**Background**

Laboratories cool rotary evaporators, lasers and small reactors with tap water that runs to waste. They need a compact recirculating chiller: a self-contained unit that cools water or water-glycol, pumps it through the equipment and takes it back. It stands on or under a bench, often with other equipment hard against both sides. We expect to sell 1,500 a year.

**Goals**

- Remove at least 400 W with the bath at 20 °C and 200 W at 5 °C, in a 25 °C room.
- Hold any set temperature from 5 to 35 °C within 1 K, at full load and at light load.
- Deliver at least 15 L/min through a short hose. Against a shut outlet the pressure must lie between 0.4 and 0.6 bar, since some users connect glassware.
- Hold at least 6.5 L when full, and keep running after 2 L have gone into the user's hoses.
- Be filled from above, with the level visible from the front.
- Let a technician change the pump without opening the refrigerant circuit.

**Constraints**

- At most 420 mm wide, 550 mm deep over switch and hose connectors, and 650 mm high.
- At most 42 kg drained, carried by two people.
- No air through the sides.
- Supply and return: M16x1 male with a 60° cone seat, for hoses of 12 mm bore.
- Mains 230 V, 50 Hz, through an IEC 60320 C14 inlet. Protection IP20.
- Liquid may come back at up to 70 °C.
- Factory cost at most 750 euros, with little money for tooling.

The designer's answer:

**1. How much heat has to move**

The bath gives up 400 W of user heat plus, at worst, all 70 W of the pump motor: 470 W. A hermetic compressor of 7 cm³ on R134a takes 330 W, so the condenser must shed about 800 W. I choose R134a because it does not burn, so ordinary relays and motors can share the cabinet with it. Its high global-warming value, 1,430, is the price. In the EU, Regulation 2024/573 bars chillers up to 12 kW with 150 or more from 2027, unless safety on site demands them. This stays open: the buyer must say where the unit will be sold, and for the EU the refrigerant, and the parts chosen for it, would have to change.

**2. Two storeys, because one does not fit**

The lagged tank is 320 x 272 mm and the compressor 230 x 146 mm. Side by side, even with both turned lengthwise, they need 272 + 146 = 418 mm before skins and gaps, against 420 allowed. Behind the compressor, which ends 383 mm from the front, the 272 mm deep tank would bring the depth to 655 mm. So condenser, fan and compressor stand on the base, and the tank stands on a deck above them. The reverse order would put the compressor over the filler and block the pump's way out. The cabinet comes to 375 x 440 mm, and 564 mm high over the cap.

**3. Air in a straight line from front to rear**

- The condenser has 101 aluminium fins, 44 x 213 mm, on eight copper hairpins. Each fin has about 8,500 mm² a side, so the pack has 1.7 m².
- A 5 K rise in the air needs 800 / (1,200 x 5) = 0.13 m³/s, or 480 m³/h. The fan is rated at 700 m³/h, but in free air; its flow through grille, fins and slots has yet to be measured.
- Two end plates and a shroud box in the air path, so little air can skirt the fins. The end plates also carry the front of the deck, which saves two posts.
- Grille and exhaust slots are 8 mm high, below the 12.5 mm of the IP20 probe.
- The grille has 18 rows and ends 5 mm below the top of the fins. Twelve rows would end 75 mm below it; that part would draw its air through an 11 mm gap and be hard to vacuum.

**4. Holding 1 K without stopping the compressor**

Switching the compressor is cheapest, but with a capillary it must rest some minutes until the pressures even out. At 5 L the bath stores 21 kJ/K. Five minutes at 400 W would warm it by 120 / 21 = 5.7 K. A variable-speed compressor would do it, but strains the cost target. Instead the compressor runs on, and a solenoid valve with a 1.2 mm orifice pulses hot gas into the coil to cancel surplus cooling. Light load therefore still costs nearly full power. A capillary of 1 mm bore and 1.7 m length replaces an expansion valve, again for cost.

**5. A tank that gives up its pump but keeps its coil**

- The tank is folded from 1 mm stainless 304 and TIG-welded. It bears 70 °C and glycol, and needs no mould or drawing die. Inside it measures 278 x 230 mm. The marks are 39 mm apart, which is 2.5 L.
- The evaporator is 8 mm stainless tube, six turns of 85 mm radius, with 0.08 m² of surface. Stainless conducts worse than copper, but at 6 kW/m² a 0.8 mm wall costs only 0.3 K, and the tube welds straight into the lid. Its top lies 3 mm below the lower mark.
- The pump hangs inside the coil from a separate plate over a 130 mm square hatch. The pump is 126 mm across, so it lifts out with 2 mm a side while the coil stays put.
- The end walls run down 20 mm past the tank floor as legs, which leaves room for two 10 mm foam layers.

**6. Pressure that limits itself**

A displacement pump would need a relief valve to protect glassware. A centrifugal impeller does not: 68 mm at 2,800 rpm gives a rim speed of 10 m/s, and half of ρu² is 0.5 bar. A pump outside the tank would need a running seal below the liquid level, or a magnetic coupling, which costs more. Here the shaft enters through the plate, 44 mm above the full mark, and a V-ring only stops splashes.

The pump plate is 3 mm thick. I estimate that the pump rocks on it at 56 to 59 Hz, against 47 Hz for the shaft. That margin is modest and must be measured.

**7. Lifting, filling and connecting**

- Two people share 42 x 9.81 = 412 N. Grips for 220 N each would leave almost nothing for a jerk or an uneven hold. Grips, channels, welds and panel screws must bear four times the weight, as IEC 61010-1 asks: 4 x 412 / 2 = 824 N a grip. A plastic pocket makes the grip, and a channel of 1.5 mm steel, spot-welded behind the panel, takes the load.
- The channel's roof spans 22.5 mm. With 824 N on 70 mm of its length it sees 88 MPa; at 1 mm it would see 199 MPa, and DC01 may yield from 140 MPa. Five spots in each flange take 82 N apiece. If only a panel's two M4 fixings to the deck carried, each at the rear would see 412 N, or 47 MPa in shear. Those at the front sit 58 and 125 mm off the middle, so the nearer would see 824 x 125 / 183 = 563 N, or 64 MPa.
- The pull acts 12 mm behind the panel. Half of that 9.9 N·m bends the 1 mm sheet above the channel and half the sheet below, to about 135 MPa over 220 mm. That margin is thin, so a pull test must prove both grips before release.
- A clear tube behind a slot in the front panel shows the level. A vent pipe returns its top to the tank, so it cannot spill into the cabinet.
- A rubber collar round the filler neck keeps spills out, and a drip roof covers power board and switch.
- Two flats key each port in the rear panel, so it does not turn when the user tightens a union nut.

**8. Making 1,500 a year**

- *Cabinet, frame, shroud:* laser-cut and folded steel, with clinch nuts. The skins are powder-coated; the frame is galvanised. The hood's sides are 534 mm deep on a 375 mm top, so a second side would strike the press. That side is cut separately and welded on.
- *Tank and lid:* laser-cut and TIG-welded, then passivated. Every seam needs room for the torch, so plastics and foam follow later.
- *Fins:* pressed from strip. Drawn collars set the 3 mm pitch.
- *Pipes and coil:* CNC-bent, with straight ends for brazing or welding.
- *Ports, barbs, union nuts, shaft, posts:* turned stainless bar.
- *Volute, impeller, grips, cap:* injection-moulded, with draft. These are the only moulds, and they are small.
- *Foam pads and gaskets:* cut on steel-rule dies.
- *Keypad foil:* embossed warm over a small tool, then the window is routed out.
- *Hoses:* cut from extruded silicone tube.
- *Boards:* etched, placed and soldered.
- *Bought:* compressor, fan, pump motor, solenoid valve, drier, accumulator, sensors, switch, inlet, sight tube and clamps.

**9. Order of assembly**

1. Press nuts and studs into the base and fit the feet.
2. Lace and braze the condenser. Screw it down, then add shroud with fan, and the compressor.
3. Fit uprights and deck.
4. Weld coil, neck and vent pipe into the lid, and the lid to the tank. Lag the tank and screw it to the deck.
5. Braze the lines, leak-test, evacuate and charge. Then lag and clip them.
6. Build the pump on its plate, and lower it into the tank.
7. Fit power board, hoses, rear panel and front panel, and wire them.
8. Fit hood, hose barbs, drain plug and cap. Test earthing, flow and cooling.

**10. Check against the brief**

| Target | Verdict |
|---|---|
| 400 W at 20 °C | To be tested. Estimate: 3.4 g/s x 140 kJ/kg = 476 W, less at most 70 W from the pump and about 3 W through the foam, leaves 403 W, a thin margin |
| 200 W at 5 °C | To be tested. Estimate at 0 °C: 2.2 g/s x 133 kJ/kg = 293 W, less 70 W for the pump and about 15 W through the foam. Plain water may freeze on the coil; the test must show whether glycol is needed |
| Within 1 K, 5 to 35 °C | To be tested |
| 15 L/min | To be tested. The 9 mm bores see 3.9 m/s, a velocity head of 0.08 bar |
| 0.4 to 0.6 bar shut | 0.5 bar calculated; to be tested |
| 6.5 L full, 2 L in reserve | Met: about 7.4 L, and 2.5 L between the marks |
| Filling and level | Met: filler on top, level slot in front |
| Pump change | Met, with the hood off |
| Width, depth, height | Met: 381 mm over screw heads, 495 mm from switch to barbs, 564 mm |
| 42 kg drained | Estimated at 38 kg; to be weighed |
| Closed sides | Met: the hood's side walls have screw holes only |
| Hose connections | Met: M16x1, 60° seat, barbs for 12 mm bore |
| Mains | Met: C14 inlet, 230 V parts |
| IP20 | To be tested; slots are 8 mm |
| 70 °C return | To be tested; wetted parts are stainless, polypropylene and silicone, with an EPDM V-ring above the level. How the control spares the compressor while the bath is so hot is still to be worked out |
| 750 euros | Not costed. Folded sheet, capillary, bypass valve and few moulds serve it |

Weak spots I accept, must watch or must cure:

- There is no pressure switch. If the fan stops, only the compressor's thermal overload protects it. Before release, it needs a high-pressure switch that stops the compressor below the lowest pressure that any part of the high-pressure side is rated for; this counts against the 750 euros. The need is missed so far. Still to be worked out are that pressure, from the ratings of compressor, condenser, drier and valve, a branch in the discharge line, and the wiring in series with the compressor.
- The drain's bore lies 3.5 mm above the tank floor, so about 0.2 L stays behind.
- Most service beyond fuse, drain and grille needs the hood off.

design.py (build123d, millimetres) builds the pieces and their assembly, and ends with product, the parts list, where each made piece names the folder of its shop programs. Its other words: bodies: what moves as one, the first standing still; joins: how the copies of a body hold; joints: a tree, each at 0 in the pose drawn; after: joints that move first; holds_by: the pair that keeps a setting, or hand, or load; loose: taken away before the rest moves; cables: drawn only; order: each copy with the way it comes from, and how far; show: about six seconds of the product at work; comes_out: pulls right out; along: threaded on before the wire is fixed; in_place: wound, tied or threaded where it sits; yearly: how many are made in a year; spec: the ratings, loads, sizes and flows of such a product; harnesses: wires and cables with their ends, holds and runs, cut to length; fills: oil, gas, sand, potting or vacuum in a vessel, not drawn. Part 1 of 3:

FILE: design.py
"""Compact air-cooled recirculating chiller: 500 W, 0 to 40 C, 230 V.

Below the deck stand condenser, fan and compressor; on it, the tank with its coil and immersion pump.
Folded sheets and refrigerant lines take their origin from the cabinet: on the floor, under the middle of the front.
"""
import math

from build123d import *


# Sheet and fixings
SKIN, PLATE, BASE_T = 1, 1.5, 2  # panels, inner frame, base
FLANGE = 25
M4_CLEAR, M4_CLINCH, M6_CLINCH, STANDOFF_D, STANDOFF_H = 4.5, 5.4, 8.7, 4.2, 9
SHEET_CLEAR, WELD_PLAY = 5, 0.3  # they take up the scatter of folding and cutting

# Cabinet
WIDTH, DEPTH, TOP = 375, 440, 553
FOOT_D, FOOT_H = 25, 20
FEET = [(x, y) for x in (-160, 160) for y in (40, DEPTH - 40)]
HOOD_PLAY = 0.2  # room for the powder coat on each side
SIDE, SILL, FLOOR = WIDTH / 2 - SKIN - HOOD_PLAY, FOOT_H - SKIN, FOOT_H + BASE_T
KNEE, SLOPE, BROW, CHEEK_R = 435, 30, TOP - 2 * SKIN, 68
BROW_Y = (BROW - KNEE) * math.tan(math.radians(SLOPE))
GRILLE_W, GRILLE_Z, GRILLE_ROWS, SLOT_H, SLOT_PITCH = 297, 128.6, 18, 8, 11.7
RIB_X, RIB_W, RIB_LEAN = 99.5, 10, 7
EXHAUST_L, EXHAUSTS = 92, [(140, 15), (510, 3)]  # middle height and rows of the rear slots
GRIP_Z, GRIP_RIM, GRIP_CUT, GRIP_DEPTH, GRIP_WALL = 352, (140, 35), (133, 29), 23.5, 2
GRIP_SCREWS, CHANNEL_L, WELD_LAP = [(-45, -9), (45, -9)], 220, 14
BROW_SEAL = (366, 12, 1.5)
SWITCH_X, SWITCH_RIM, SWITCH_CUT, ROCKER_TILT = 141, (30, 35), (22.2, 30.2), 8
LEVEL_X, LEVEL_SLOT, LEVEL_MIN, LEVEL_MAX = -158, (68, 6), 343, 382  # marks at 5 and 7.5 litres
INLET_AT, INLET_CUT = (152, DEPTH, 465), (27.5, 32)  # IEC 60320 C14, higher than the hose beside it
FRONT, REAR = Plane.XZ, Plane.XZ.offset(-DEPTH)
FASCIA = Plane(Location((0, 0, KNEE), (90 - SLOPE, 0, 0)))

# Keypad and boards; heights run up the slope
KEYPAD, KEYPAD_V, FOIL_T, EMBOSS = (186, 93), 68, 0.28, 0.7  # stock overlay film
WINDOW, WINDOW_R, WINDOW_V, DISPLAY = (50, 18), 1, 79, (50.3, 19)
FILTER = (58, 24)  # the foil's adhesive seals on its margin
KEY_LENS, KEY_V, KEY_PITCH, KEY_GAP = (92, 18), 58, 18, 3.5
KEY_H, KEY_TRAVEL, DISPLAY_H = 9.5, 0.25, 8  # each button ends 0.2 under its pillow
KEYS = [((k - 0.5) * KEY_PITCH, KEY_V) for k in range(3)]  # up, down, enter; the left pillow is blank
LAMPS = [(-9, 95), (2, 95)]  # cooling and alarm; they shine through the foil
PCB_T = 1.6
DISPLAY_PCB, DISPLAY_PCB_V = (110, 84), 68
DISPLAY_POSTS = [(x, y) for x in (-42, 42) for y in (-20, 34)]
POWER_PCB, POWER_PCB_AT = (160, 62), (30, 47)
POWER_POSTS = [(x, y) for x in (-75, 75) for y in (-26, 26)] + [(-18, 10)]
SOCKET_X, SOCKET_Y = {"L": 55, "COMP": 5, "FAN": -16, "PUMP": -37, "VALVE": -58}, -17  # mains sockets J1 to J5, by their live net
LINK = ["+5V", "GND", "RUN_COMP", "RUN_PUMP", "RUN_VALVE", "ALARM"]  # between the boards
ROOF_X, ROOF_Z, EAVE, EAVE_LIP = (-60, 160), 388, (83, 376), 24  # drip roof over power board and switch
ROOF_TIES = [(x, EAVE[1] - 14) for x in (145, -35, 17)]  # mains, pump and link

# Frame
DECK, DECK_HALF, DECK_LIP, DECK_NOTCH = 241, 184, 20, 296
DECK_UNDER = DECK - PLATE
FRAME_X, UPRIGHT_X, UPRIGHT_Y, UPRIGHT_W = 166, 179, 365, 40
SHROUD_Y, PLENUM_END = 100, 124
GROMMETS = [(171, 150), (171, 215), (-171, 215)]  # fan, compressor and valve cables
DECK_TIES = [(140, 48), (-140, 48)]

# Condenser: two staggered rows, piped in a zigzag from top to bottom
FIN, FIN_T, FIN_PITCH, FIN_COUNT, FIN_CORNER = (44, 213), 0.2, 3, 101, (12, 24)
FIN_HALF = ((FIN_COUNT - 1) * FIN_PITCH + FIN_T) / 2
TUBE_PITCH, HAIRPINS, TUBE_END = 25, 8, -159
ROW_STEP = Vector(0, TUBE_PITCH, 0).rotate(Axis.X, 30)
FRONT_ROW = [Vector(0, 23, 37 + k * TUBE_PITCH) for k in range(HAIRPINS)]
BACK_ROW = [p + ROW_STEP for p in FRONT_ROW]
FIN_HOLES = [(p.Y - FIN_CORNER[0], p.Z - FIN_CORNER[1]) for p in FRONT_ROW + BACK_ROW]
FIN_BORE = 7.96  # the tubes are expanded into the collars
FAN_Z, FAN_D, FAN_FRAME, FAN_BOLTS, FAN_DEPTH = 131, 196, 205, 172, 72
COMPRESSOR_AT = Vector(20, 310, FLOOR + 12)
MOUNTS = [(COMPRESSOR_AT.X + x, COMPRESSOR_AT.Y + y) for y in (-35, 35) for x in (-85, 85)]

# Tank and lid
TANK, TANK_Y, TANK_T, FOAM_T, FOAM_LAYERS = (280, 232), 231, 1, 10, 2
LAGGING = FOAM_T * FOAM_LAYERS
TANK_FRONT, TANK_BACK = TANK_Y - TANK[1] / 2, TANK_Y + TANK[1] / 2
TANK_FLOOR, TANK_TOP, TANK_FOOT, LID_T = DECK + LAGGING, 422, 35, 2
LID_TOP = TANK_TOP + LID_T
LAGGED, FOAM_H = (TANK[0] + 2 * LAGGING, TANK[1] + 2 * LAGGING), LID_TOP - DECK
NECK_D, NECK_WALL, RUBBER_T = 70, 1.5, 2
NECK_GRIP, FOAM_GRIP = NECK_D - 1.5, 0.5  # holes in rubber and foam are cut under size, and close on their pipe
VENT_AT, VENT_Z, VENT_L = (-128, 128), 462, 46
TIE_POSTS, TIE_POST = [(130, 300), (130, 150)], (10, 18)

# The pump plate covers a hatch in the lid, and lifts out with pump, probe and float switch
PUMP_PLATE, HATCH, GASKET_T, GASKET_GAP = (146, 146, 9), (130, 130, 28), 3, 2  # the sponge is squeezed by a third
PLATE_STUDS, SHIM = [(x, y) for x in (-64, 64) for y in (-64, 64)], (8, 4.1, 1)
PUMP_PLATE_T = 3  # stiff enough that the pump does not rock in step with its shaft
PLATE_Z = LID_TOP + GASKET_GAP
PLATE_TOP = PLATE_Z + PUMP_PLATE_T
PROBE_AT, FLOAT_AT, FLOAT_Z, GLAND_L = (42, 42), (42, -42), LEVEL_MIN - 18, 12

# Fill cap
CAP_AT, CAP_D, CAP_TOP, CAP_H, CAP_WALL, CAP_HOLE = (75, 225), 78, TOP + 11, 11, 2, 90
NECK_L, COLLAR_Z = CAP_TOP - CAP_WALL - LID_TOP, TOP - SKIN - 0.85 * RUBBER_T
NECK_SLEEVE = (CAP_HOLE + 6, NECK_D, 119)  # cut 3 longer than its room, it presses the collar to the hood

# Pump: the impeller's rim runs at 10 m/s, for 0.5 bar against a shut outlet
PUMP_X, PUMP_R, POST_R, POST_D, POST_L = -46, 63, 56, 10, 138
IMPELLER_D, VANES, VANE_H, BACK_VANE_H, HUB_L = 68, 6, 8, 2, 8
VOLUTE_H, VOLUTE_WALL, VOLUTE_OUT, NOZZLE_L, COVER_T = 14, 2.5, (-40, 42), 18, 1.5
VOLUTE_Z = PLATE_Z - POST_L - VOLUTE_WALL  # ceiling of the chamber
IMPELLER_Z, PUMP_HOSE_Z = VOLUTE_Z - 0.7 - BACK_VANE_H, VOLUTE_Z + VOLUTE_WALL + 2
SPACER = (8, 4.3, 15)
MOTOR_Z, MOTOR_SHAFT, MOTOR_SHAFT_L, SOCKET_L = PLATE_TOP + SPACER[2], 8, 30, 22
MOTOR_BOX = Rot(Z=225) * Pos(62, 0, 62)  # outer face of the terminal box
SHAFT_L = MOTOR_Z - MOTOR_SHAFT_L + SOCKET_L - IMPELLER_Z  # the motor's shaft bottoms in the socket, which sets the impeller's height
SHAFT_D, SPIGOT_D, SPIGOT_FLAT, SPIGOT_PLAY = 16, 10, 4, 0.05
SPIGOT_L, SET_SCREW_Z = HUB_L - 0.5, SHAFT_L - SOCKET_L + 5
TAP_DEPTH, TAP_DRILL, DRILL_DEPTH = 12, 3.3, 15
POSTS = [(POST_R, 0), (0, POST_R), (-POST_R, 0), (0, -POST_R)]

# Coolant fittings, as half sections (radius, height)
BORE, HOSE_BORE, HOSE_D, HOSE_L, STUB_D, STUB_HOLE = 9, 11, 16, 55, 15, 12.2
THREAD_D, THREAD_PITCH = 16, 1  # M16x1 hose connection with a 60 degree cone seat
PORT_HEX, PORT_FLATS, PORT_MOUTH, UNION_HEX = 22, 14, 17, 20  # two flats key each port in the panel
PORT_INNER = [(5.6, -30), (6.4, -26), (6, -25), (6, -12), (7.2, -12), (8, -11.2), (8, -3.5), (7.3, -2.8), (7.3, -0.8), (8, -0.8), (8, 0), (11, 0), (13, 1)]
PORT_OUTER = [(7.2, PORT_MOUTH), (8, 16.2), (8, 7.7), (7.3, 7), (7.3, 5), (11, 5), (13, 4)]
PORT_THREADS = [(-12, -2.8), (PORT_MOUTH, 7)]
PORT_SEAT = [(6.5, PORT_MOUTH), (BORE / 2, 13.5)]
NOSE = [(5.3, -2.1), (7.3, 1.4), (7.3, 3.5)]
BARB_TAIL = [(5.6, 30), (6.4, 25), (5.8, 24.4), (6.4, 19), (5.8, 18.4), (6.4, 13), (6.4, 3.5)]  # for hose of 12 bore
PLUG_TAIL = [(5.9, 12), (6.4, 11.5), (6.4, 3.5)]
UNION_ENDS, UNION_RELIEF, UNION_CHAMFER, UNION_EYE = (-9, 6), (16.4, 1, 3.5), (9.8, 11.8), 13
STUB_TAIL = [(5.6, 40), (6.4, 36), (6, 35), (6, 22), (7, 22), (STUB_D / 2, 21.5)]
STUB_SPIGOT = [(5.95, -TANK_T), (5.95, 0), (STUB_D / 2, 0)]
SUPPLY_X, SUPPLY_Z, RETURN_X, RETURN_Z, OVERFLOW_Z, DRAIN_Z = PUMP_X + VOLUTE_OUT[0], 465, 100, 408, 397, TANK_FLOOR + 9
PORTS = [(SUPPLY_X, SUPPLY_Z), (RETURN_X, RETURN_Z), (SUPPLY_X, OVERFLOW_Z), (SUPPLY_X, DRAIN_Z)]
HOSE_Y = TANK_BACK + 24

# Pipes: diameter, wall, bend radius and corners
# Each size slips into the next to be brazed, in place of flared ends
COIL_R, COIL_PITCH, COIL_TURNS, COIL_Z, COIL_TOP = 85, 11, 6, TANK_FLOOR + 9, 465
COIL_IN, COIL_OUT, COIL_Y = -128, 50, TANK_Y + COIL_R
RISER_Y, BYPASS_X, BYPASS_TOP, SUCTION_TOP = 399, COIL_IN - 4.2, 505, 530
VALVE_L, VALVE_BODY, VALVE_LUG = 90, (20, 28, 26), (60, 90)
HOT_TEE, COLD_TEE = Vector(VALVE_BODY[0] / 2 - FIN_HALF, 162, 90), Vector(COIL_IN, COIL_Y, COIL_TOP + 5)
VALVE_AT, VALVE_SCREWS = HOT_TEE + (0, 0, 5), [(y, VALVE_L / 2) for y in (-8, 8)]
CLIP_D, CLIP_R, CLIP_W, CLIP_BAND, CLIP_T, CLIP_ARM = 20, 12.3, 9, 0.7, 1.6, 18
CLIP_Y, CLIP_Z, CLIP_X = RISER_Y - CLIP_R, DECK - 12, (BYPASS_X + 1, COIL_OUT)  # on the two risers
CAPILLARY_R, CAPILLARY_PITCH, CAPILLARY_TURNS = CLIP_D / 2 + 1.2, 2.4, 14.75  # wound on the drier
DRIER_AT, DRIER_L = Vector(COIL_IN - CAPILLARY_R, 200, FLOOR + SPACER[2] + CLIP_R), 110
DRIER_SCREW, WINDING_AT = (DRIER_AT.X - CLIP_ARM, DRIER_AT.Y + 32), DRIER_AT + (0, 86, CAPILLARY_R)
ACCUMULATOR_D, ACCUMULATOR_L, ACCUMULATOR_Z = 42, 130, 365
DISCHARGE_AT, SUCTION_AT, LOOP_X, LOOP_Y, LOOP_Z = Vector(-50, 384, 110), Vector(68, RISER_Y, 80), -105, 422, 190
SIGHT_X, SIGHT_Y = -66, SKIN + HOSE_D / 2
HAIRPIN = (8, 0.9, TUBE_PITCH / 2, FIN_HALF + 4 - TUBE_END)  # U bends: the last size is the leg
RETURN_BEND = (6, 0.8, TUBE_PITCH / 2, 10)
HOT_LINE = (6, 0.8, 12, [BACK_ROW[-1] + (TUBE_END + 8, 0, 0), BACK_ROW[-1] + (-176, 0, 0), (-176, 134, BACK_ROW[-1].Z), (-176, 134, HOT_TEE.Z),
                         (HOT_TEE.X, 134, HOT_TEE.Z), HOT_TEE - (0, 5, 0)])
LIQUID_LINE = (6, 0.8, 12, [FRONT_ROW[0] + (TUBE_END + 8, 0, 0), FRONT_ROW[0] + (-176, 0, 0), (-162, 140, DRIER_AT.Z), DRIER_AT - (0, 35, 0), DRIER_AT + (0, 8, 0)])
BYPASS_LINE = (6, 0.8, 12, [VALVE_AT + (0, 0, VALVE_L - 8), (HOT_TEE.X, HOT_TEE.Y, 205), (BYPASS_X, RISER_Y, 205), (BYPASS_X, RISER_Y, BYPASS_TOP),
                            (COIL_IN, COIL_Y, BYPASS_TOP), COLD_TEE + (0, 0, 5)])
# Both lines at the compressor make a loop that takes up its shaking
DISCHARGE_LINE = (6, 0.8, 12, [DISCHARGE_AT, (DISCHARGE_AT.X, LOOP_Y, DISCHARGE_AT.Z), (DISCHARGE_AT.X, LOOP_Y, LOOP_Z), (HOT_TEE.X, LOOP_Y, LOOP_Z),
                               (HOT_TEE.X, LOOP_Y, HOT_TEE.Z), HOT_TEE + (0, 5, 0)])
SUCTION_LINE = (10, 0.9, 20, [SUCTION_AT, (LOOP_X, RISER_Y, SUCTION_AT.Z), (LOOP_X, RISER_Y, LOOP_Z), (COIL_OUT, RISER_Y, LOOP_Z), (COIL_OUT, RISER_Y, ACCUMULATOR_Z + 8)])
SUCTION_BEND = (10, 0.9, 20, [(COIL_OUT, COIL_Y, COIL_TOP - 8), (COIL_OUT, COIL_Y, SUCTION_TOP), (COIL_OUT, RISER_Y, SUCTION_TOP),
                              (COIL_OUT, RISER_Y, ACCUMULATOR_Z + ACCUMULATOR_L - 8)])
DIP_Y = TANK_Y + VOLUTE_OUT[1]
DIP_PIPE = (12, 1, 24, [(0, DIP_Y, PUMP_HOSE_Z + HOSE_L - 16 - SUPPLY_Z), (0, DIP_Y, 0), (0, HOSE_Y + 16, 0)])
VENT_PIPE = (12, 1, 24, [(*VENT_AT, TANK_TOP - 2), (*VENT_AT, VENT_Z), (VENT_AT[0], VENT_AT[1] - VENT_L, VENT_Z)])
SIGHT_TUBE = (HOSE_D, (HOSE_D - HOSE_BORE) / 2, 45, [(SIGHT_X, TANK_FRONT - 24, DRAIN_Z), (SIGHT_X, SIGHT_Y, DRAIN_Z), (LEVEL_X, SIGHT_Y, DRAIN_Z),
                                                     (LEVEL_X, SIGHT_Y, VENT_Z), *[(VENT_AT[0], VENT_AT[1] - VENT_L + y, VENT_Z) for y in (-16, 16)]])
# Wound pipes end in the winding: its corner, axis, radius, pitch and turns
EVAPORATOR = (8, 0.8, 24, [(COIL_OUT, COIL_Y, COIL_TOP), (COIL_OUT, COIL_Y, COIL_Z), (PUMP_X, COIL_Y, COIL_Z), (COIL_IN, COIL_Y, COIL_Z + COIL_PITCH * COIL_TURNS), (COIL_IN, COIL_Y, COIL_TOP)],
              (2, (0, 0, 1), COIL_R, COIL_PITCH, COIL_TURNS))
# 1.7 m of bore 1 passes what the compressor draws: 3.4 g/s with the bath at 20 C, 2.2 g/s at 0 C
CAPILLARY = (2, 0.5, 8, [DRIER_AT + (0, DRIER_L - 10, 0), WINDING_AT + (0, 42, -CAPILLARY_R), WINDING_AT + (18, 42, 0), WINDING_AT + (18, 0, 0), WINDING_AT,
                         WINDING_AT + (CAPILLARY_R, -CAPILLARY_PITCH * CAPILLARY_TURNS, 25), (COIL_IN, RISER_Y, LOOP_Z), (COIL_IN, RISER_Y, COLD_TEE.Z), COLD_TEE + (0, 4, 0)],
             (4, (0, -1, 0), CAPILLARY_R, CAPILLARY_PITCH, CAPILLARY_TURNS))
SLEEVE_T = 9  # keeps a pipe at -10 C above the dew point of room air
HOSE_SLEEVE = (HOSE_D + 2 * SLEEVE_T, HOSE_D, 64)

# Weld studs
STUD_CLEAR, STUD_FLANGE, LUG_T, LOCK_T, WASHER = 6, 1, 0.8, 0.5, (12, 4.3, 1.6)
DECK_STUDS = [(x, SKIN, DECK + 13) for x in (-58, 125)]
SADDLE_STUDS = [(LEVEL_X + 20, SKIN, z) for z in (330, 395)]
EARTH_STUDS = [(165, SKIN, 300), (155, DEPTH - SKIN, 405)]
EARTH_TABS, TAB_L = [(165, DEPTH - SKIN, 503), (165, DEPTH - SKIN, 525), (115, 395, TOP - SKIN)], 10  # on rear panel and hood

UP, DOWN, FORE, AFT, LEFT, RIGHT = (0, 0, 1), (0, 0, -1), (0, -1, 0), (0, 1, 0), (-1, 0, 0), (1, 0, 0)
STANDS, HANGS = (Align.CENTER, Align.CENTER, Align.MIN), (Align.CENTER, Align.CENTER, Align.MAX)

# Each M4 screw with its clinch nut: sheet under the head, sheet with the nut, their thickness, seat, way out
HOOD_SCREWS = [("Front panel-1", SKIN, 13, 68), ("Front panel-1", SKIN, 13, 394), ("Front panel-1", SKIN, 64, 520),
               ("Rear panel-1", SKIN, DEPTH - 13, 72), ("Rear panel-1", SKIN, DEPTH - 13, 498), ("Base-1", BASE_T, 125, 34), ("Base-1", BASE_T, 355, 34)]  # the left side mirrors the right
ENDS = [(-1, "Left end plate-1"), (1, "Right end plate-1")]
UPRIGHTS = [(1, "Upright-1"), (-1, "Upright-2")]
FIXINGS = [
    *[(hood, host, SKIN + HOOD_PLAY + t, (s * WIDTH / 2, y, z), (s, 0, 0)) for s, hood in ((1, "Hood-1"), (-1, "Hood side-1")) for host, t, y, z in HOOD_SCREWS],
    *[("Front panel-1", "Base-1", SKIN + BASE_T, (x, 14, SILL), DOWN) for x in (-172, 172)],
    *[("Rear panel-1", "Base-1", SKIN + BASE_T, (x, DEPTH, 34), AFT) for x in (-120, 120)],
    *[("Rear panel-1", "Deck-1", SKIN + PLATE, (x, DEPTH, DECK + 12), AFT) for x in (-156, 156)],
    *[("Base-1", end, BASE_T + PLATE, (s * FRAME_X, y, FOOT_H), DOWN) for s, end in ENDS for y in (68, 108)],
    *[("Deck-1", end, 2 * PLATE, (s * FRAME_X, y, DECK), UP) for s, end in ENDS for y in (30, 108)],
    *[("Base-1", post, BASE_T + PLATE, (s * FRAME_X, UPRIGHT_Y, FOOT_H), DOWN) for s, post in UPRIGHTS],
    *[("Deck-1", post, 2 * PLATE, (s * FRAME_X, UPRIGHT_Y, DECK), UP) for s, post in UPRIGHTS],
    *[(end, "Shroud-1", 2 * PLATE, (s * (FIN_HALF + PLATE), SHROUD_Y + 13, FAN_Z + z), (s, 0, 0)) for s, end in ENDS for z in (-65, 0, 65)],
    *[("Fan housing-1", "Shroud-1", 3 + PLATE, (x * FAN_BOLTS, SHROUD_Y + 3, FAN_Z + z * FAN_BOLTS), AFT) for x in (-0.5, 0.5) for z in (-0.5, 0.5)],
    *[(end, "Deck-1", TANK_T + PLATE, (x, y, DECK + TANK_T), UP) for end, y in (("Tank front-1", TANK_FRONT - 27), ("Tank back-1", TANK_BACK + 27)) for x in (-128, 128)],
    *[(f"Pipe clip-{k}", "Deck-1", CLIP_T + PLATE, (x + CLIP_ARM, CLIP_Y + CLIP_T, CLIP_Z), AFT) for k, x in enumerate(CLIP_X, 1)],
]


# Features that many pieces share

def seat(at, out, across=None):
    return Plane(origin=at, x_dir=across, z_dir=out).location


def fold(plane, start, end, t, *corners):
    """Adds a folded sheet that lies left of the line through the corners. Inside radius: one thickness."""
    way, at = sum(plane.z_dir), corners[0]
    with BuildSketch(plane.offset(way * start)) as section:
        with BuildLine():
            for corner, after in zip(map(Vector, corners[1:]), map(Vector, corners[2:])):
                into, onward = (corner - at).normalized(), (after - corner).normalized()
                setback = (2 * t if into.cross(onward).Z > 0 else t) * math.tan(math.radians(into.get_angle(onward) / 2))
                Line(at, corner - into * setback)
                at = corner + onward * setback
                TangentArc(corner - into * setback, at, tangent=into)
            Line(at, corners[-1])
            offset(amount=t, side=Side.LEFT)
        make_face()
    extrude(section.sketch, end - start, dir=plane.z_dir * way)


def pierce(d, places, plane=Plane.XY):
    """Round holes through a sheet that lies at the plane."""
    with Locations(*[plane * Pos(*p) for p in places]):
        Cylinder(d / 2, 8, mode=Mode.SUBTRACT)


def fixing_holes(copy):
    for outer, inner, _, at, out in FIXINGS:
        if copy in (outer, inner):
            pierce(SHEET_CLEAR if copy == outer else M4_CLINCH, [(0, 0)], Plane(at, z_dir=out).offset(-1))


def turned(*half_section, mode=Mode.ADD):
    with BuildSketch(Plane.XZ) as section:
        Polygon(*half_section)
    revolve(section.sketch, Axis.Z, mode=mode)


def hexagon(flats, start, end, mode=Mode.ADD):
    with BuildSketch(Plane.XY.offset(start)) as section:
        RegularPolygon(flats / 2, 6, major_radius=False)
    extrude(section.sketch, end - start, mode=mode)


def ring(outside, bore, length):
    with BuildPart() as part:
        Cylinder(outside / 2, length, align=STANDS)
        Hole(bore / 2)
    return part.part


def swept(d, wall, path):
    with BuildPart() as part:
        with BuildSketch(Plane(path @ 0, z_dir=path % 0)):
            Circle(d / 2)
            Circle(d / 2 - wall, mode=Mode.SUBTRACT)
        sweep(path=path)
    return part.part


def pipe(d, wall, radius, corners):
    with BuildLine() as path:
        FilletPolyline(*corners, radius=radius)
    return swept(d, wall, path.wire())


def sleeve(line, start, end):
    """Foam round a pipe, between two points on its end legs."""
    d, _, radius, corners = line
    return pipe(d + 2 * SLEEVE_T, SLEEVE_T, radius, [start, *corners[1:-1], end])


def u_bend(d, wall, radius, leg):
    with BuildLine() as path:
        Line((0, 0), (leg, 0))
        JernArc((leg, 0), (1, 0), radius, 180)
        Line((leg, 2 * radius), (0, 2 * radius))
    return swept(d, wall, path.wire())


def winding_points(corners, winding):
    corner, axis, radius, pitch, turns = winding
    start, axis = Vector(corners[corner]), Vector(axis)
    spoke = (start - corners[corner - 1]).normalized().cross(axis) * radius
    arcs = 2 * math.ceil(turns * (pitch + 4) / 2)
    return [start - spoke + spoke.rotate(Axis((0, 0, 0), axis), 360 * n) + axis * pitch * n for n in (turns * (k + 1) / arcs for k in range(arcs))]


def wound_pipe(d, wall, radius, corners, winding):
    lead_in, lead_out = corners[:winding[0] + 1], corners[winding[0] + 1:]
    at, heading = Vector(lead_in[-1]), Vector(lead_in[-1]) - lead_in[-2]
    with BuildLine() as path:
        if len(lead_in) > 2:
            FilletPolyline(*lead_in, radius=radius)
        else:
            Line(*lead_in)
        for point in winding_points(corners, winding):
            at, heading = point, TangentArc(at, point, tangent=heading) % 1
        FilletPolyline(at, *lead_out, radius=radius)
    return swept(d, wall, path.wire())


def tie_slots(places, mode=Mode.SUBTRACT):
    """Two slots at each place leave a bar for a cable tie."""
    with Locations(*places), GridLocations(7, 0, 2, 1):
        Rectangle(3, 6, mode=mode)


def tapped_m4(*places):
    with Locations(*places):
        Cylinder(2, TAP_DEPTH, align=HANGS, mode=Mode.SUBTRACT)
        Cylinder(TAP_DRILL / 2, DRILL_DEPTH, align=HANGS, mode=Mode.SUBTRACT)


# Cabinet

def make_base():
    rim, flat = FOOT_H + FLANGE, SIDE - 2 * BASE_T
    with BuildPart() as base:
        fold(Plane.YZ, 1 - flat, flat - 1, BASE_T, (3, FOOT_H), (DEPTH - SKIN, FOOT_H), (DEPTH - SKIN, rim))
        fold(Plane.XZ, FLANGE + 2, DEPTH - FLANGE - 2, BASE_T, (-SIDE, rim), (-SIDE, FOOT_H), (SIDE, FOOT_H), (SIDE, rim))
        pierce(M6_CLINCH, FEET, Plane.XY.offset(FOOT_H))
        pierce(M4_CLINCH, [DRIER_SCREW], Plane.XY.offset(FOOT_H))
        pierce(6, MOUNTS, Plane.XY.offset(FOOT_H))
        fixing_holes("Base-1")
    return base.part


def make_front_panel():
    flat = SIDE - 2.5 * SKIN
    channel = [(-SIDE, FLANGE), (-SIDE, 0), (SIDE, 0), (SIDE, FLANGE)]
    with BuildPart() as wings:
        fold(Plane.XY, 8, math.hypot(BROW_Y, BROW - KNEE) - 16, SKIN, *channel)
    with BuildPart() as panel:
        fold(Plane.YZ, -flat, flat, SKIN, (BROW_Y + 18, BROW), (BROW_Y, BROW), (0, KNEE), (0, SILL), (FLANGE, SILL))
        fold(Plane.XY, FLOOR + 1, KNEE - 8, SKIN, *channel)
        with Locations(Location((0, 0, KNEE), (-SLOPE, 0, 0))):
            add(wings.part)
        with BuildSketch(FRONT):
            with Locations((0, GRILLE_Z)), GridLocations(0, SLOT_PITCH, 1, GRILLE_ROWS):
                Rectangle(GRILLE_W, SLOT_H)
            with Locations(*[Location((s * RIB_X, GRILLE_Z), -s * RIB_LEAN) for s in (-1, 1)]):
                Rectangle(RIB_W, GRILLE_W, mode=Mode.SUBTRACT)
            with Locations((0, GRIP_Z)):
                Rectangle(*GRIP_CUT)
            with Locations((SWITCH_X, GRIP_Z)):
                Rectangle(*SWITCH_CUT)
            with Locations((LEVEL_X, (LEVEL_MIN + LEVEL_MAX) / 2)):
                SlotOverall(*LEVEL_SLOT, rotation=90)
            with Locations((LEVEL_X, LEVEL_MIN), (LEVEL_X, LEVEL_MAX)):
                Rectangle(LEVEL_SLOT[1] + 3, 1)
        extrude(amount=-SKIN, mode=Mode.SUBTRACT)
        with BuildSketch(FASCIA), Locations((0, WINDOW_V)):
            Rectangle(FILTER[0] + 0.6, FILTER[1] + 0.6)
        extrude(amount=-SKIN, mode=Mode.SUBTRACT)
        pierce(9, KEYS, FASCIA)
        pierce(4, LAMPS, FASCIA)
        pierce(STANDOFF_D, [(x, DISPLAY_PCB_V + y) for x, y in DISPLAY_POSTS], FASCIA)
        fixing_holes("Front panel-1")
    return panel.part


def make_rear_panel():
    flat = SIDE - 2.5 * SKIN
    with BuildSketch() as port_hole:
        Circle(THREAD_D / 2 + 0.15)
        Rectangle(PORT_FLATS + 0.3, PORT_HEX, mode=Mode.INTERSECT)
    with BuildPart() as panel:
        fold(Plane.YZ, -flat, flat, SKIN, (DEPTH, SILL), (DEPTH, TOP - SKIN), (DEPTH - 18, TOP - SKIN))
        fold(Plane.XY, SILL, TOP - 16, SKIN, (SIDE, DEPTH - FLANGE), (SIDE, DEPTH), (-SIDE, DEPTH), (-SIDE, DEPTH - FLANGE))
        with BuildSketch(REAR):
            for z, rows in EXHAUSTS:
                with Locations((0, z)), GridLocations(EXHAUST_L + RIB_W, SLOT_PITCH, 3, rows):
                    Rectangle(EXHAUST_L, SLOT_H)
            with Locations((0, GRIP_Z)):
                Rectangle(*GRIP_CUT)
            with Locations(INLET_AT[::2]):
                Rectangle(*INLET_CUT)
            with Locations(*PORTS):
                add(port_hole.sketch)
        extrude(amount=SKIN, mode=Mode.SUBTRACT)
        fixing_holes("Rear panel-1")
    return panel.part


def cheek(x):
    """Adds one side wall of the hood, which curves back beside the sloped panel."""
    with BuildSketch(Plane.YZ.offset(x)) as wall:
        with BuildLine():
            Polyline((0, BROW - CHEEK_R), (0, SILL), (DEPTH, SILL), (DEPTH, BROW), (CHEEK_R, BROW))
            RadiusArc((0, BROW - CHEEK_R), (CHEEK_R, BROW), CHEEK_R)
        make_face()
    extrude(wall.sketch, SKIN, dir=RIGHT)


def make_hood():
    with BuildPart() as hood:
        fold(Plane.XZ, CHEEK_R, DEPTH, SKIN, (WIDTH / 2, SILL), (WIDTH / 2, TOP), (-WIDTH / 2, TOP))
        cheek(WIDTH / 2 - SKIN)
        pierce(CAP_HOLE, [CAP_AT], Plane.XY.offset(TOP))
        fixing_holes("Hood-1")
    return hood.part


def make_hood_side():  # so deep a U would strike the brake's ram, so this wall is welded on and dressed
    with BuildPart() as side:
        cheek(-WIDTH / 2)
        with Locations((-WIDTH / 2, CHEEK_R, BROW)):
            Box(SKIN, DEPTH - CHEEK_R, SKIN, align=Align.MIN)
        fixing_holes("Hood side-1")
    return side.part


def make_deck():
    flat, lip = DECK_HALF - 2 * PLATE - 1, DECK + DECK_LIP
    with BuildPart() as deck:
        fold(Plane.YZ, -flat, flat, PLATE, (6, DECK_UNDER), (DEPTH - SKIN, DECK_UNDER), (DEPTH - SKIN, lip))
        fold(Plane.YZ, DECK_STUDS[0][0] - 15, DECK_STUDS[1][0] + 15, PLATE, (SKIN, lip), (SKIN, DECK_UNDER), (FLANGE, DECK_UNDER))
        fold(Plane.XZ, 8, DEPTH - 8, PLATE, (DECK_HALF, DECK - 12), (DECK_HALF, DECK), (-DECK_HALF, DECK), (-DECK_HALF, DECK - 12))
        with BuildSketch(Plane.XY.offset(DECK)):
            Rectangle(WIDTH, 2 * DEPTH)
            with Locations((0, DEPTH)):
                RectangleRounded(DECK_NOTCH, 2 * (DEPTH - CLIP_Y + 3 * PLATE), 1, mode=Mode.SUBTRACT)  # the refrigerant lines rise here
            tie_slots([Location(p, 90) for p in DECK_TIES])
        extrude(amount=FLANGE, both=True, mode=Mode.INTERSECT)
        fold(Plane.YZ, 2 - DECK_NOTCH / 2, DECK_NOTCH / 2 - 2, PLATE, (CLIP_Y, DECK - DECK_LIP), (CLIP_Y, DECK), (CLIP_Y - FLANGE, DECK))
        pierce(12, GROMMETS, Plane.XY.offset(DECK))
        pierce(STUD_CLEAR, [p[::2] for p in DECK_STUDS], FRONT)
        pierce(STANDOFF_D, POWER_POSTS, Plane((*POWER_PCB_AT, DECK)))
        fixing_holes("Deck-1")
    return deck.part


def make_upright():
    toe = UPRIGHT_X - FLANGE
    with BuildPart() as upright:
        fold(Plane.XZ, UPRIGHT_Y - UPRIGHT_W / 2, UPRIGHT_Y + UPRIGHT_W / 2, PLATE, (toe, FLOOR), (UPRIGHT_X, FLOOR), (UPRIGHT_X, DECK_UNDER), (toe, DECK_UNDER))
        fixing_holes("Upright-1")
    return upright.part


def grip_scoop(inset):
    """The pocket of the grip, whose floor rises toward the back."""
    w, h = GRIP_CUT[0] - 0.4 - 2 * inset, GRIP_CUT[1] - 0.4 - 2 * inset
    with BuildPart() as scoop:
        with BuildSketch(Plane.XY.offset(GRIP_WALL)):
            RectangleRounded(w, h, 3 - inset)
        extrude(amount=inset - GRIP_DEPTH - GRIP_WALL, taper=1)
        split(bisect_by=Plane((0, -h / 2, -GRIP_WALL), z_dir=(0, 2, 1)))
    return scoop.part


def make_grip():
    with BuildPart() as grip:
        with BuildSketch():
            RectangleRounded(*GRIP_RIM, 1.5)
        extrude(amount=GRIP_WALL, taper=1)
        add(grip_scoop(0))
        split(bisect_by=Plane((0, GRIP_CUT[1] / 2 - PLATE, -GRIP_DEPTH), z_dir=(0, -1, 1)))  # clears the bend of the channel
        with Locations(*[(*p, -GRIP_DEPTH) for p in GRIP_SCREWS]):  # bosses under the floor
            Cone(3, 3.2, 19, align=STANDS)
            Cone(1.2, 1.1, 10.5, align=STANDS, mode=Mode.SUBTRACT)
        add(grip_scoop(GRIP_WALL), mode=Mode.SUBTRACT)
    return grip.part


def make_grip_channel():  # boxes the panel round the grip, whose roof bears on it
    top, bottom = GRIP_Z + GRIP_CUT[1] / 2, GRIP_Z - GRIP_RIM[1] / 2
    with BuildPart() as channel:
        fold(Plane.YZ, -CHANNEL_L / 2, CHANNEL_L / 2, PLATE,
             (SKIN, top + WELD_LAP), (SKIN, top), (GRIP_DEPTH, top), (GRIP_DEPTH, bottom), (SKIN, bottom), (SKIN, bottom - WELD_LAP))
        pierce(3.6, [(x, GRIP_Z + z) for x, z in GRIP_SCREWS], FRONT.offset(-GRIP_DEPTH))
    return channel.part


def make_drip_roof():
    y, z = EAVE
    with BuildPart() as roof:
        fold(Plane.YZ, *ROOF_X, SKIN, (SKIN, ROOF_Z + WELD_LAP), (SKIN, ROOF_Z), EAVE, (y, z - EAVE_LIP))
        with BuildSketch(FRONT.offset(-y)):
            tie_slots(ROOF_TIES, Mode.ADD)
        extrude(amount=-SKIN, mode=Mode.SUBTRACT)
    return roof.part


def make_brow_seal():  # squeezed by a third, it shuts the seam between hood and front panel
    with BuildPart() as seal:
        Box(*BROW_SEAL, align=STANDS)
    return seal.part


def make_fill_cap():
    r, plug = CAP_D / 2, NECK_D / 2 - NECK_WALL - 0.6
    with BuildPart() as cap:  # the skirt sheds drips; the spigot sits in the neck
        turned((1, 0), (1, -CAP_WALL), (plug - 1.7, -CAP_WALL), (plug - 1.5, -CAP_H), (plug - 0.3, -CAP_H), (plug, -CAP_WALL),
               (r - 2.5, -CAP_WALL), (r - 2.3, -CAP_H), (r - 0.7, -CAP_H), (r, -CAP_WALL), (r - 0.1, 0))
        fillet(cap.edges().group_by(Axis.Z)[-1].sort_by(SortBy.LENGTH)[-1], 1.5)
    return cap.part


def embossed(level, size):
    """A slab whose top carries the four key pillows."""
    length, height = KEY_LENS
    with BuildPart() as slab:
        with Locations((0, 0, level)):
            Box(*size, 10, align=HANGS)
        with BuildSketch(Plane((0, KEY_V - KEYPAD_V, level))) as keys:
            with BuildLine():
                for s in (-1, 1):
                    SagittaArc((-length / 2, 0), (length / 2, 0), s * height / 2)
            make_face()
            with GridLocations(KEY_PITCH, 0, 3, 1):
                Rectangle(KEY_GAP, 2 * height, mode=Mode.SUBTRACT)
            fillet(keys.vertices(), 1.2)
        extrude(amount=EMBOSS, taper=50)
    return slab.part


def make_keypad_foil():
    with BuildPart() as foil:
        add(embossed(FOIL_T, KEYPAD))
        add(embossed(0, KEYPAD), mode=Mode.SUBTRACT)
        with BuildSketch(), Locations((0, WINDOW_V - KEYPAD_V)):
            RectangleRounded(*WINDOW, WINDOW_R)
        extrude(amount=FOIL_T, mode=Mode.SUBTRACT)
    return foil.part


def make_display_filter():
    with BuildPart() as window:
        with BuildSketch():
            RectangleRounded(*FILTER, WINDOW_R)
        extrude(amount=STANDOFF_H - DISPLAY_H)
    return window.part


def make_sight_saddle():  # presses the sight tube to the slot and gives it a dark ground
    back, half = SKIN + HOSE_D - 0.5, HOSE_D / 2 + 0.5
    with BuildPart() as saddle:
        fold(Plane.XY, SADDLE_STUDS[0][2] - 12, SADDLE_STUDS[1][2] + 12, SKIN,
             (LEVEL_X - half, 4), (LEVEL_X - half, back), (LEVEL_X + half, back), (LEVEL_X + half, SKIN), (LEVEL_X + 30, SKIN))
        pierce(STUD_CLEAR, [p[::2] for p in SADDLE_STUDS], FRONT)
    return saddle.part


# Refrigerant circuit

def make_fin_pack():
    with BuildPart() as fins:
        with Locations(*[(0, 0, k * FIN_PITCH) for k in range(FIN_COUNT)]):
            Box(*FIN, FIN_T, align=Align.MIN)
        with Locations(*FIN_HOLES):
            Cylinder(FIN_BORE / 2 + FIN_T, 2 * FIN_HALF, align=STANDS)
            Cylinder(FIN_BORE / 2, 2 * FIN_HALF, align=STANDS, mode=Mode.SUBTRACT)
    return fins.part


def end_plate(side, copy):  # holds the tubes, closes the air box and carries the deck
    web, toe = side * FIN_HALF, side * (FRAME_X + 9)
    with BuildPart() as plate:
        fold(Plane.XZ, 6, PLENUM_END, PLATE, *[(toe, DECK_UNDER), (web, DECK_UNDER), (web, FLOOR + 4)][::side])
        fold(Plane.XZ, 55, PLENUM_END, PLATE, *[(web, FAN_Z), (web, FLOOR), (toe, FLOOR)][::side])
        pierce(HAIRPIN[0], [(p.Y, p.Z) for p in FRONT_ROW + BACK_ROW], Plane.YZ.offset(web))
        fixing_holes(copy)
    return plate.part


def make_left_end_plate():
    with BuildPart() as plate:
        add(end_plate(*ENDS[0]))
        with Locations((-FIN_HALF, VALVE_AT.Y + 16, VALVE_AT.Z + 10)):  # this lug carries the bypass valve
            Box(PLATE, *VALVE_LUG, align=(Align.MAX, Align.MAX, Align.MIN))
        pierce(SHEET_CLEAR, VALVE_SCREWS, Plane((-FIN_HALF, VALVE_AT.Y, VALVE_AT.Z), AFT, RIGHT))
    return plate.part


def make_right_end_plate():
    return end_plate(*ENDS[1])


def make_shroud():
    face = SHROUD_Y - PLATE
    with BuildPart() as shroud:
        fold(Plane.XY, FLOOR + 0.5, DECK_UNDER - 0.5, PLATE, (-FIN_HALF, PLENUM_END), (-FIN_HALF, face), (FIN_HALF, face), (FIN_HALF, PLENUM_END))
        pierce(FAN_D, [(0, FAN_Z)], Plane.XZ.offset(-SHROUD_Y))
        fixing_holes("Shroud-1")
    return shroud.part


def make_hairpin():
    return u_bend(*HAIRPIN)


def make_return_bend():
    return u_bend(*RETURN_BEND)


def make_hot_line():
    return pipe(*HOT_LINE)


def make_discharge_line():
    return pipe(*DISCHARGE_LINE)


def make_liquid_line():
    return pipe(*LIQUID_LINE)


def make_bypass_line():
    return pipe(*BYPASS_LINE)


def make_suction_line():
    return pipe(*SUCTION_LINE)


def make_capillary():
    return wound_pipe(*CAPILLARY)


def make_evaporator():
    return wound_pipe(*EVAPORATOR)


def make_suction_bend():
    return pipe(*SUCTION_BEND)


# Tank

def make_tank_trough():
    half = TANK[0] / 2
    with BuildPart() as trough:
        fold(Plane.XZ, TANK_FRONT + TANK_T, TANK_BACK - TANK_T, TANK_T, (-half, TANK_TOP), (-half, TANK_FLOOR), (half, TANK_FLOOR), (half, TANK_TOP))
    return trough.part


def tank_end(y, way, stubs, copy):
    with BuildPart() as end:
        fold(Plane.YZ, -TANK[0] / 2, TANK[0] / 2, TANK_T, *[(y - way * TANK_T, TANK_TOP), (y - way * TANK_T, DECK), (y + way * TANK_FOOT, DECK)][::way])
        pierce(STUB_HOLE, stubs, Plane.XZ.offset(-y))
        fixing_holes(copy)
    return end.part


def make_tank_front():
    return tank_end(TANK_FRONT, -1, [(SIGHT_X, DRAIN_Z)], "Tank front-1")


def make_tank_back():
    return tank_end(TANK_BACK, 1, PORTS[1:], "Tank back-1")


def make_tank_lid():
    with BuildPart() as lid:
        with BuildSketch(), Locations((0, TANK_Y)):
            Rectangle(*TANK)
            with Locations((PUMP_X, 0)):
                RectangleRounded(*HATCH, mode=Mode.SUBTRACT)
        extrude(amount=LID_T)
        pierce(VENT_PIPE[0] + WELD_PLAY, [VENT_AT])
        pierce(EVAPORATOR[0] + WELD_PLAY, [(COIL_IN, COIL_Y), (COIL_OUT, COIL_Y)])
        pierce(NECK_D - 2 * NECK_WALL, [CAP_AT])
    return lid.part


def make_lid_gasket():
    with BuildPart() as gasket:
        with BuildSketch():
            RectangleRounded(*PUMP_PLATE)
            RectangleRounded(*HATCH, mode=Mode.SUBTRACT)
        extrude(amount=GASKET_T)
        pierce(SHIM[0] + 1, PLATE_STUDS)
    return gasket.part


def make_pump_plate():
    with BuildPart() as plate:
        with BuildSketch():
            RectangleRounded(*PUMP_PLATE)
        extrude(amount=PUMP_PLATE_T)
        pierce(SHEET_CLEAR, PLATE_STUDS)
        pierce(M4_CLEAR, POSTS)
        pierce(SHAFT_D + 2, [(0, 0)])
        pierce(DIP_PIPE[0] + WELD_PLAY, [VOLUTE_OUT])
        pierce(8.4, [PROBE_AT, FLOAT_AT])
    return plate.part


def make_vent_pipe():  # returns the top of the sight tube to the tank
    return pipe(*VENT_PIPE)


def make_filler_neck():
    return ring(NECK_D, NECK_D - 2 * NECK_WALL, NECK_L)


def make_neck_sleeve():
    return ring(*NECK_SLEEVE)


def make_neck_collar():  # keeps spills out of the cabinet
    return ring(CAP_HOLE + 16, NECK_GRIP, RUBBER_T)


def make_dip_pipe():
    return pipe(*DIP_PIPE)


def make_tank_stub():
    with BuildPart() as stub:
        turned((BORE / 2, -TANK_T), *STUB_SPIGOT, *STUB_TAIL[::-1], (BORE / 2, STUB_TAIL[0][1]))
    return stub.part


def foam_pad(w, h, stubs=()):
    with BuildPart() as pad:
        Box(w, h, FOAM_T, align=(Align.CENTER, Align.MIN, Align.MIN))
        for x, z in stubs:
            with Locations((x, z - DECK - TANK_T)):
                Hole((STUB_D - FOAM_GRIP) / 2)
    return pad.part


def make_floor_foam():
    return foam_pad(TANK[0], TANK[1] - 2 * TANK_T)


def make_side_foam():
    return foam_pad(TANK[1], FOAM_H)


def make_front_foam():
    return foam_pad(LAGGED[0], FOAM_H - TANK_T, [(SIGHT_X, DRAIN_Z)])


def make_back_foam():
    return foam_pad(LAGGED[0], FOAM_H - TANK_T, PORTS[1:])


def make_lid_foam():
    with BuildPart() as pad:
        with BuildSketch():
            with Locations((0, TANK_Y)):
                Rectangle(*LAGGED)
            with Locations((PUMP_X, TANK_Y)):
                RectangleRounded(*[size + 1 for size in PUMP_PLATE], mode=Mode.SUBTRACT)
            with Locations((VENT_AT[0], VENT_AT[1] + VENT_PIPE[0] / 2)):
                Rectangle(VENT_PIPE[0], VENT_L, align=(Align.CENTER, Align.MAX), mode=Mode.SUBTRACT)
            with Locations(CAP_AT):
                Circle(NECK_GRIP / 2, mode=Mode.SUBTRACT)
            with Locations((COIL_IN, COIL_Y), (COIL_OUT, COIL_Y), *TIE_POSTS):
                Circle((TIE_POST[0] - FOAM_GRIP) / 2, mode=Mode.SUBTRACT)
        extrude(amount=FOAM_T)
    return pad.part


def make_plate_foam():  # its round corners leave the nuts free
    with BuildPart() as pad:
        with BuildSketch():
            RectangleRounded(*PUMP_PLATE[:2], 48)
            for d, places in ((SHAFT_D + 6, [(0, 0)]), (SPACER[0] + 2, POSTS), (DIP_PIPE[0] - FOAM_GRIP, [VOLUTE_OUT]), (16, [PROBE_AT, FLOAT_AT])):
                with Locations(*places):
                    Circle(d / 2, mode=Mode.SUBTRACT)
        extrude(amount=FOAM_T)
    return pad.part


# Pump

def spiral(grow):
    """The pump chamber: it widens clockwise from the tongue into the outlet channel."""
    x, y = VOLUTE_OUT
    with BuildSketch() as chamber:
        with BuildLine():
            ThreePointArc((x - 6 - grow, 0), (-3, -43 - grow), (40 + grow, 0))
            ThreePointArc((40 + grow, 0), (2, 38 + grow), (-36 - grow, 0))
            Line((-36 - grow, 0), (x - 6 - grow, 0))
        make_face()
        with Locations((x, y)):
            Circle(6 + grow)
            Rectangle(12 + 2 * grow, y, align=(Align.CENTER, Align.MAX))
        fillet(chamber.vertices().sort_by_distance((x + 7, 17, 0))[0], 1)
    return chamber.sketch


def pump_outline():
    with BuildSketch() as outline:
        Circle(PUMP_R)
        with Locations(VOLUTE_OUT):
            Circle(11)
    return outline.sketch


def make_volute():
    with BuildPart() as volute:
        extrude(pump_outline(), VOLUTE_WALL)
        extrude(spiral(VOLUTE_WALL), -VOLUTE_H, taper=1)
        extrude(spiral(0), -VOLUTE_H, taper=-1, mode=Mode.SUBTRACT)
        with Locations(*POSTS):
            Cone(4.5, 4.8, VOLUTE_H, align=HANGS)
            Cone(M4_CLEAR / 2 + 0.15, M4_CLEAR / 2, VOLUTE_H, align=HANGS, mode=Mode.SUBTRACT)
            Hole(M4_CLEAR / 2)
        with Locations((*VOLUTE_OUT, VOLUTE_WALL)):  # nozzle for the hose to the supply pipe
            Cone(6.2, 6, NOZZLE_L, align=STANDS)
        with Locations(VOLUTE_OUT):
            Cone(BORE / 2 + 0.1, BORE / 2 - 0.1, VOLUTE_WALL + NOZZLE_L, align=STANDS, mode=Mode.SUBTRACT)
        Hole(SHAFT_D / 2 + 1)
    return volute.part


def make_pump_cover():
    with BuildPart() as cover:
        extrude(pump_outline(), COVER_T)
        pierce(M4_CLEAR, POSTS)
        pierce(26, [(0, 0)])  # suction eye
    return cover.part


def make_impeller():
    with BuildPart() as impeller:
        Cylinder(IMPELLER_D / 2, VOLUTE_WALL, align=HANGS)
        with BuildSketch(mode=Mode.PRIVATE) as vane:  # curved backward
            with BuildLine():
                arc = RadiusArc((14, 0), Vector(IMPELLER_D / 2 - 1.5, 0).rotate(Axis.Z, 55), -26)
            SlotArc(arc, 2)
        with BuildSketch(Plane.XY.offset(-VOLUTE_WALL)), PolarLocations(0, VANES):
            add(vane.sketch)
        extrude(amount=-VANE_H, taper=1)
        with BuildSketch(), PolarLocations(IMPELLER_D / 2 - 12.5, VANES):  # back vanes keep the pressure off the shaft's hole
            SlotOverall(23, 1.8)
        extrude(amount=BACK_VANE_H, taper=1)
        Cone(7.3, 7.5, HUB_L, align=HANGS)
        with BuildSketch():
            Circle(SPIGOT_D / 2)
            split(bisect_by=Plane.YZ.offset(SPIGOT_FLAT), keep=Keep.BOTTOM)
        extrude(amount=-HUB_L, mode=Mode.SUBTRACT)
    return impeller.part


def make_pump_shaft():
    with BuildPart() as shaft:
        Cylinder(SHAFT_D / 2, SHAFT_L, align=STANDS)
        Cylinder(SPIGOT_D / 2 - SPIGOT_PLAY, SPIGOT_L, align=HANGS)
        chamfer(shaft.edges().sort_by(Axis.Z)[0], 0.5)
        chamfer(shaft.edges().sort_by(Axis.Z)[-1], 0.5)
        with Locations((SPIGOT_FLAT - SPIGOT_PLAY, 0)):  # this flat drives the impeller
            Box(SPIGOT_D, SPIGOT_D, SPIGOT_L, align=(Align.MIN, Align.CENTER, Align.MAX), mode=Mode.SUBTRACT)
        tapped_m4(seat((0, 0, -SPIGOT_L), DOWN))
        with Locations((0, 0, SHAFT_L)):
            Hole(MOTOR_SHAFT / 2, SOCKET_L)
        with Locations(seat((0, 0, SET_SCREW_Z), RIGHT)):
            Cylinder(2, SHAFT_D, align=STANDS, mode=Mode.SUBTRACT)
    return shaft.part


def make_pump_post():
    with BuildPart() as post:
        Cylinder(POST_D / 2, POST_L, align=STANDS)
        chamfer(post.edges().filter_by(GeomType.CIRCLE), 0.5)
        tapped_m4(seat((0, 0, 0), DOWN), seat((0, 0, POST_L), UP))
    return post.part


# Hose connections

def make_port():
    with BuildPart() as port:
        turned((BORE / 2, PORT_INNER[0][1]), *PORT_INNER, *PORT_OUTER[::-1], *PORT_SEAT)
        hexagon(PORT_HEX, PORT_INNER[0][1], PORT_MOUTH, Mode.INTERSECT)
        with GridLocations(PORT_FLATS + THREAD_D, 0, 2, 1):
            Box(THREAD_D, THREAD_D, THREAD_D, align=HANGS, mode=Mode.SUBTRACT)
    return port.part


def make_hose_barb():
    with BuildPart() as barb:
        turned((BORE / 2, NOSE[0][1]), *NOSE, *BARB_TAIL[::-1], (BORE / 2, BARB_TAIL[0][1]))
    return barb.part


def make_drain_plug():
    with BuildPart() as plug:
        turned((0, NOSE[0][1]), *NOSE, *PLUG_TAIL[::-1], (0, PLUG_TAIL[0][1]))
    return plug.part


def make_union_nut():
    (mouth, back), (relief, start, shoulder), (inner, outer), r = UNION_ENDS, UNION_RELIEF, UNION_CHAMFER, THREAD_D / 2
    with BuildPart() as nut:
        turned((r, mouth), (inner, mouth), (outer, mouth + 1), (outer, back - 1), (inner, back), (UNION_EYE / 2, back),
               (UNION_EYE / 2, shoulder), (relief / 2, shoulder), (relief / 2, start), (r, start))
        hexagon(UNION_HEX, mouth, back, Mode.INTERSECT)
    return nut.part


def make_hose():
    return ring(HOSE_D, HOSE_BORE, HOSE_L)


def make_hose_sleeve():
    return ring(*HOSE_SLEEVE)


# Boards

def board(size, posts):
    with BuildPart() as part:
        Box(*size, PCB_T, align=STANDS)
        pierce(3.2, posts)
    return part.part


def make_display_board():
    return board(DISPLAY_PCB, DISPLAY_POSTS)


def make_power_board():
    return board(POWER_PCB, POWER_POSTS)


# Bought parts

def make_screw(d, length):  # ISO 7045 and ISO 7049
    head, height = {2.9: (5.5, 2.4), 3: (5.6, 2.4), 4: (8, 3.1)}[d]
    with BuildPart() as screw:
        Cylinder(head / 2, height, align=STANDS)
        fillet(screw.edges().sort_by(Axis.Z)[-1], 0.6 * height)
        Cylinder(d / 2, length, align=HANGS)
        with Locations((0, 0, height)), PolarLocations(0, 2, angular_range=180):
            Box(d, d / 5, height, mode=Mode.SUBTRACT)
    return screw.part


def make_pin(d, length, align=STANDS):  # clinch stud, set screw
    with BuildPart() as pin:
        Cylinder(d / 2, length, align=align)
    return pin.part


def make_nut(d, flats, height):
    with BuildPart() as nut:
        hexagon(flats, 0, height)
        Hole(d / 2)
    return nut.part


def make_clinch_nut(d, shank, body, height):
    with BuildPart() as nut:
        Cylinder(body / 2, height, align=STANDS)
        Cylinder(shank / 2, 0.9, align=HANGS)
        Hole(d / 2)
    return nut.part


def make_weld_stud(length):
    with BuildPart() as stud:
        Cylinder(2.75, STUD_FLANGE, align=STANDS)
        Cylinder(2, length, align=STANDS)
    return stud.part


def make_earth_tab():
    with BuildPart() as tab:
        Cylinder(4, 0.8, align=STANDS)
        Box(0.8, 6.3, TAB_L, align=STANDS)
    return tab.part


def make_foot():
    with BuildPart() as foot:
        Cylinder(FOOT_D / 2, FOOT_H, align=HANGS)
        fillet(foot.edges().sort_by(Axis.Z)[0], 3)
        Cylinder(3, 18, align=STANDS)
    return foot.part


def make_grommet():
    with BuildPart() as grommet:
        turned((4, 2), (4, -3.5), (8, -3.5), (8, -PLATE), (6, -PLATE), (6, 0), (8, 0), (8, 2))
        fillet(grommet.edges().filter_by(GeomType.CIRCLE).group_by(SortBy.RADIUS)[-1], 0.8)
    return grommet.part


def make_compressor_mount():
    with BuildPart() as mount:
        turned((4.5, 0), (14, 0), (12, 12), (8, 12), (8, 15), (10, 15), (8, 20), (4.5, 20))
    return mount.part

def make_compressor():
    suction, discharge = SUCTION_AT - COMPRESSOR_AT, DISCHARGE_AT - COMPRESSOR_AT
    with BuildPart() as compressor:
        with BuildSketch():
            SlotOverall(190, 140)
        extrude(amount=170)
        fillet(compressor.edges().filter_by(Plane.XY), 60)
        with BuildSketch(Plane.XY.offset(90)):  # seam of the shell
            SlotOverall(196, 146)
        extrude(amount=6)
        with BuildSketch():
            RectangleRounded(200, 100, 8)
        extrude(amount=3)
        pierce(16, [(x - COMPRESSOR_AT.X, y - COMPRESSOR_AT.Y) for x, y in MOUNTS])
        with Locations((105, 0, 80)):  # cover of start relay and overload
            Box(50, 70, 70)
        add(pipe(12, 0.95, 15, [suction + (25, -60, 0), suction + (25, 0, 0), suction - (8, 0, 0)]))
        with Locations(seat(discharge + (0, 8, 0), FORE)):
            add(ring(8, 6.1, 50))
        with Locations(seat((-70, -20, 125), LEFT)):  # charging tube, pinched and brazed at the open side
            Cylinder(3, 110, align=STANDS)
    return compressor.part
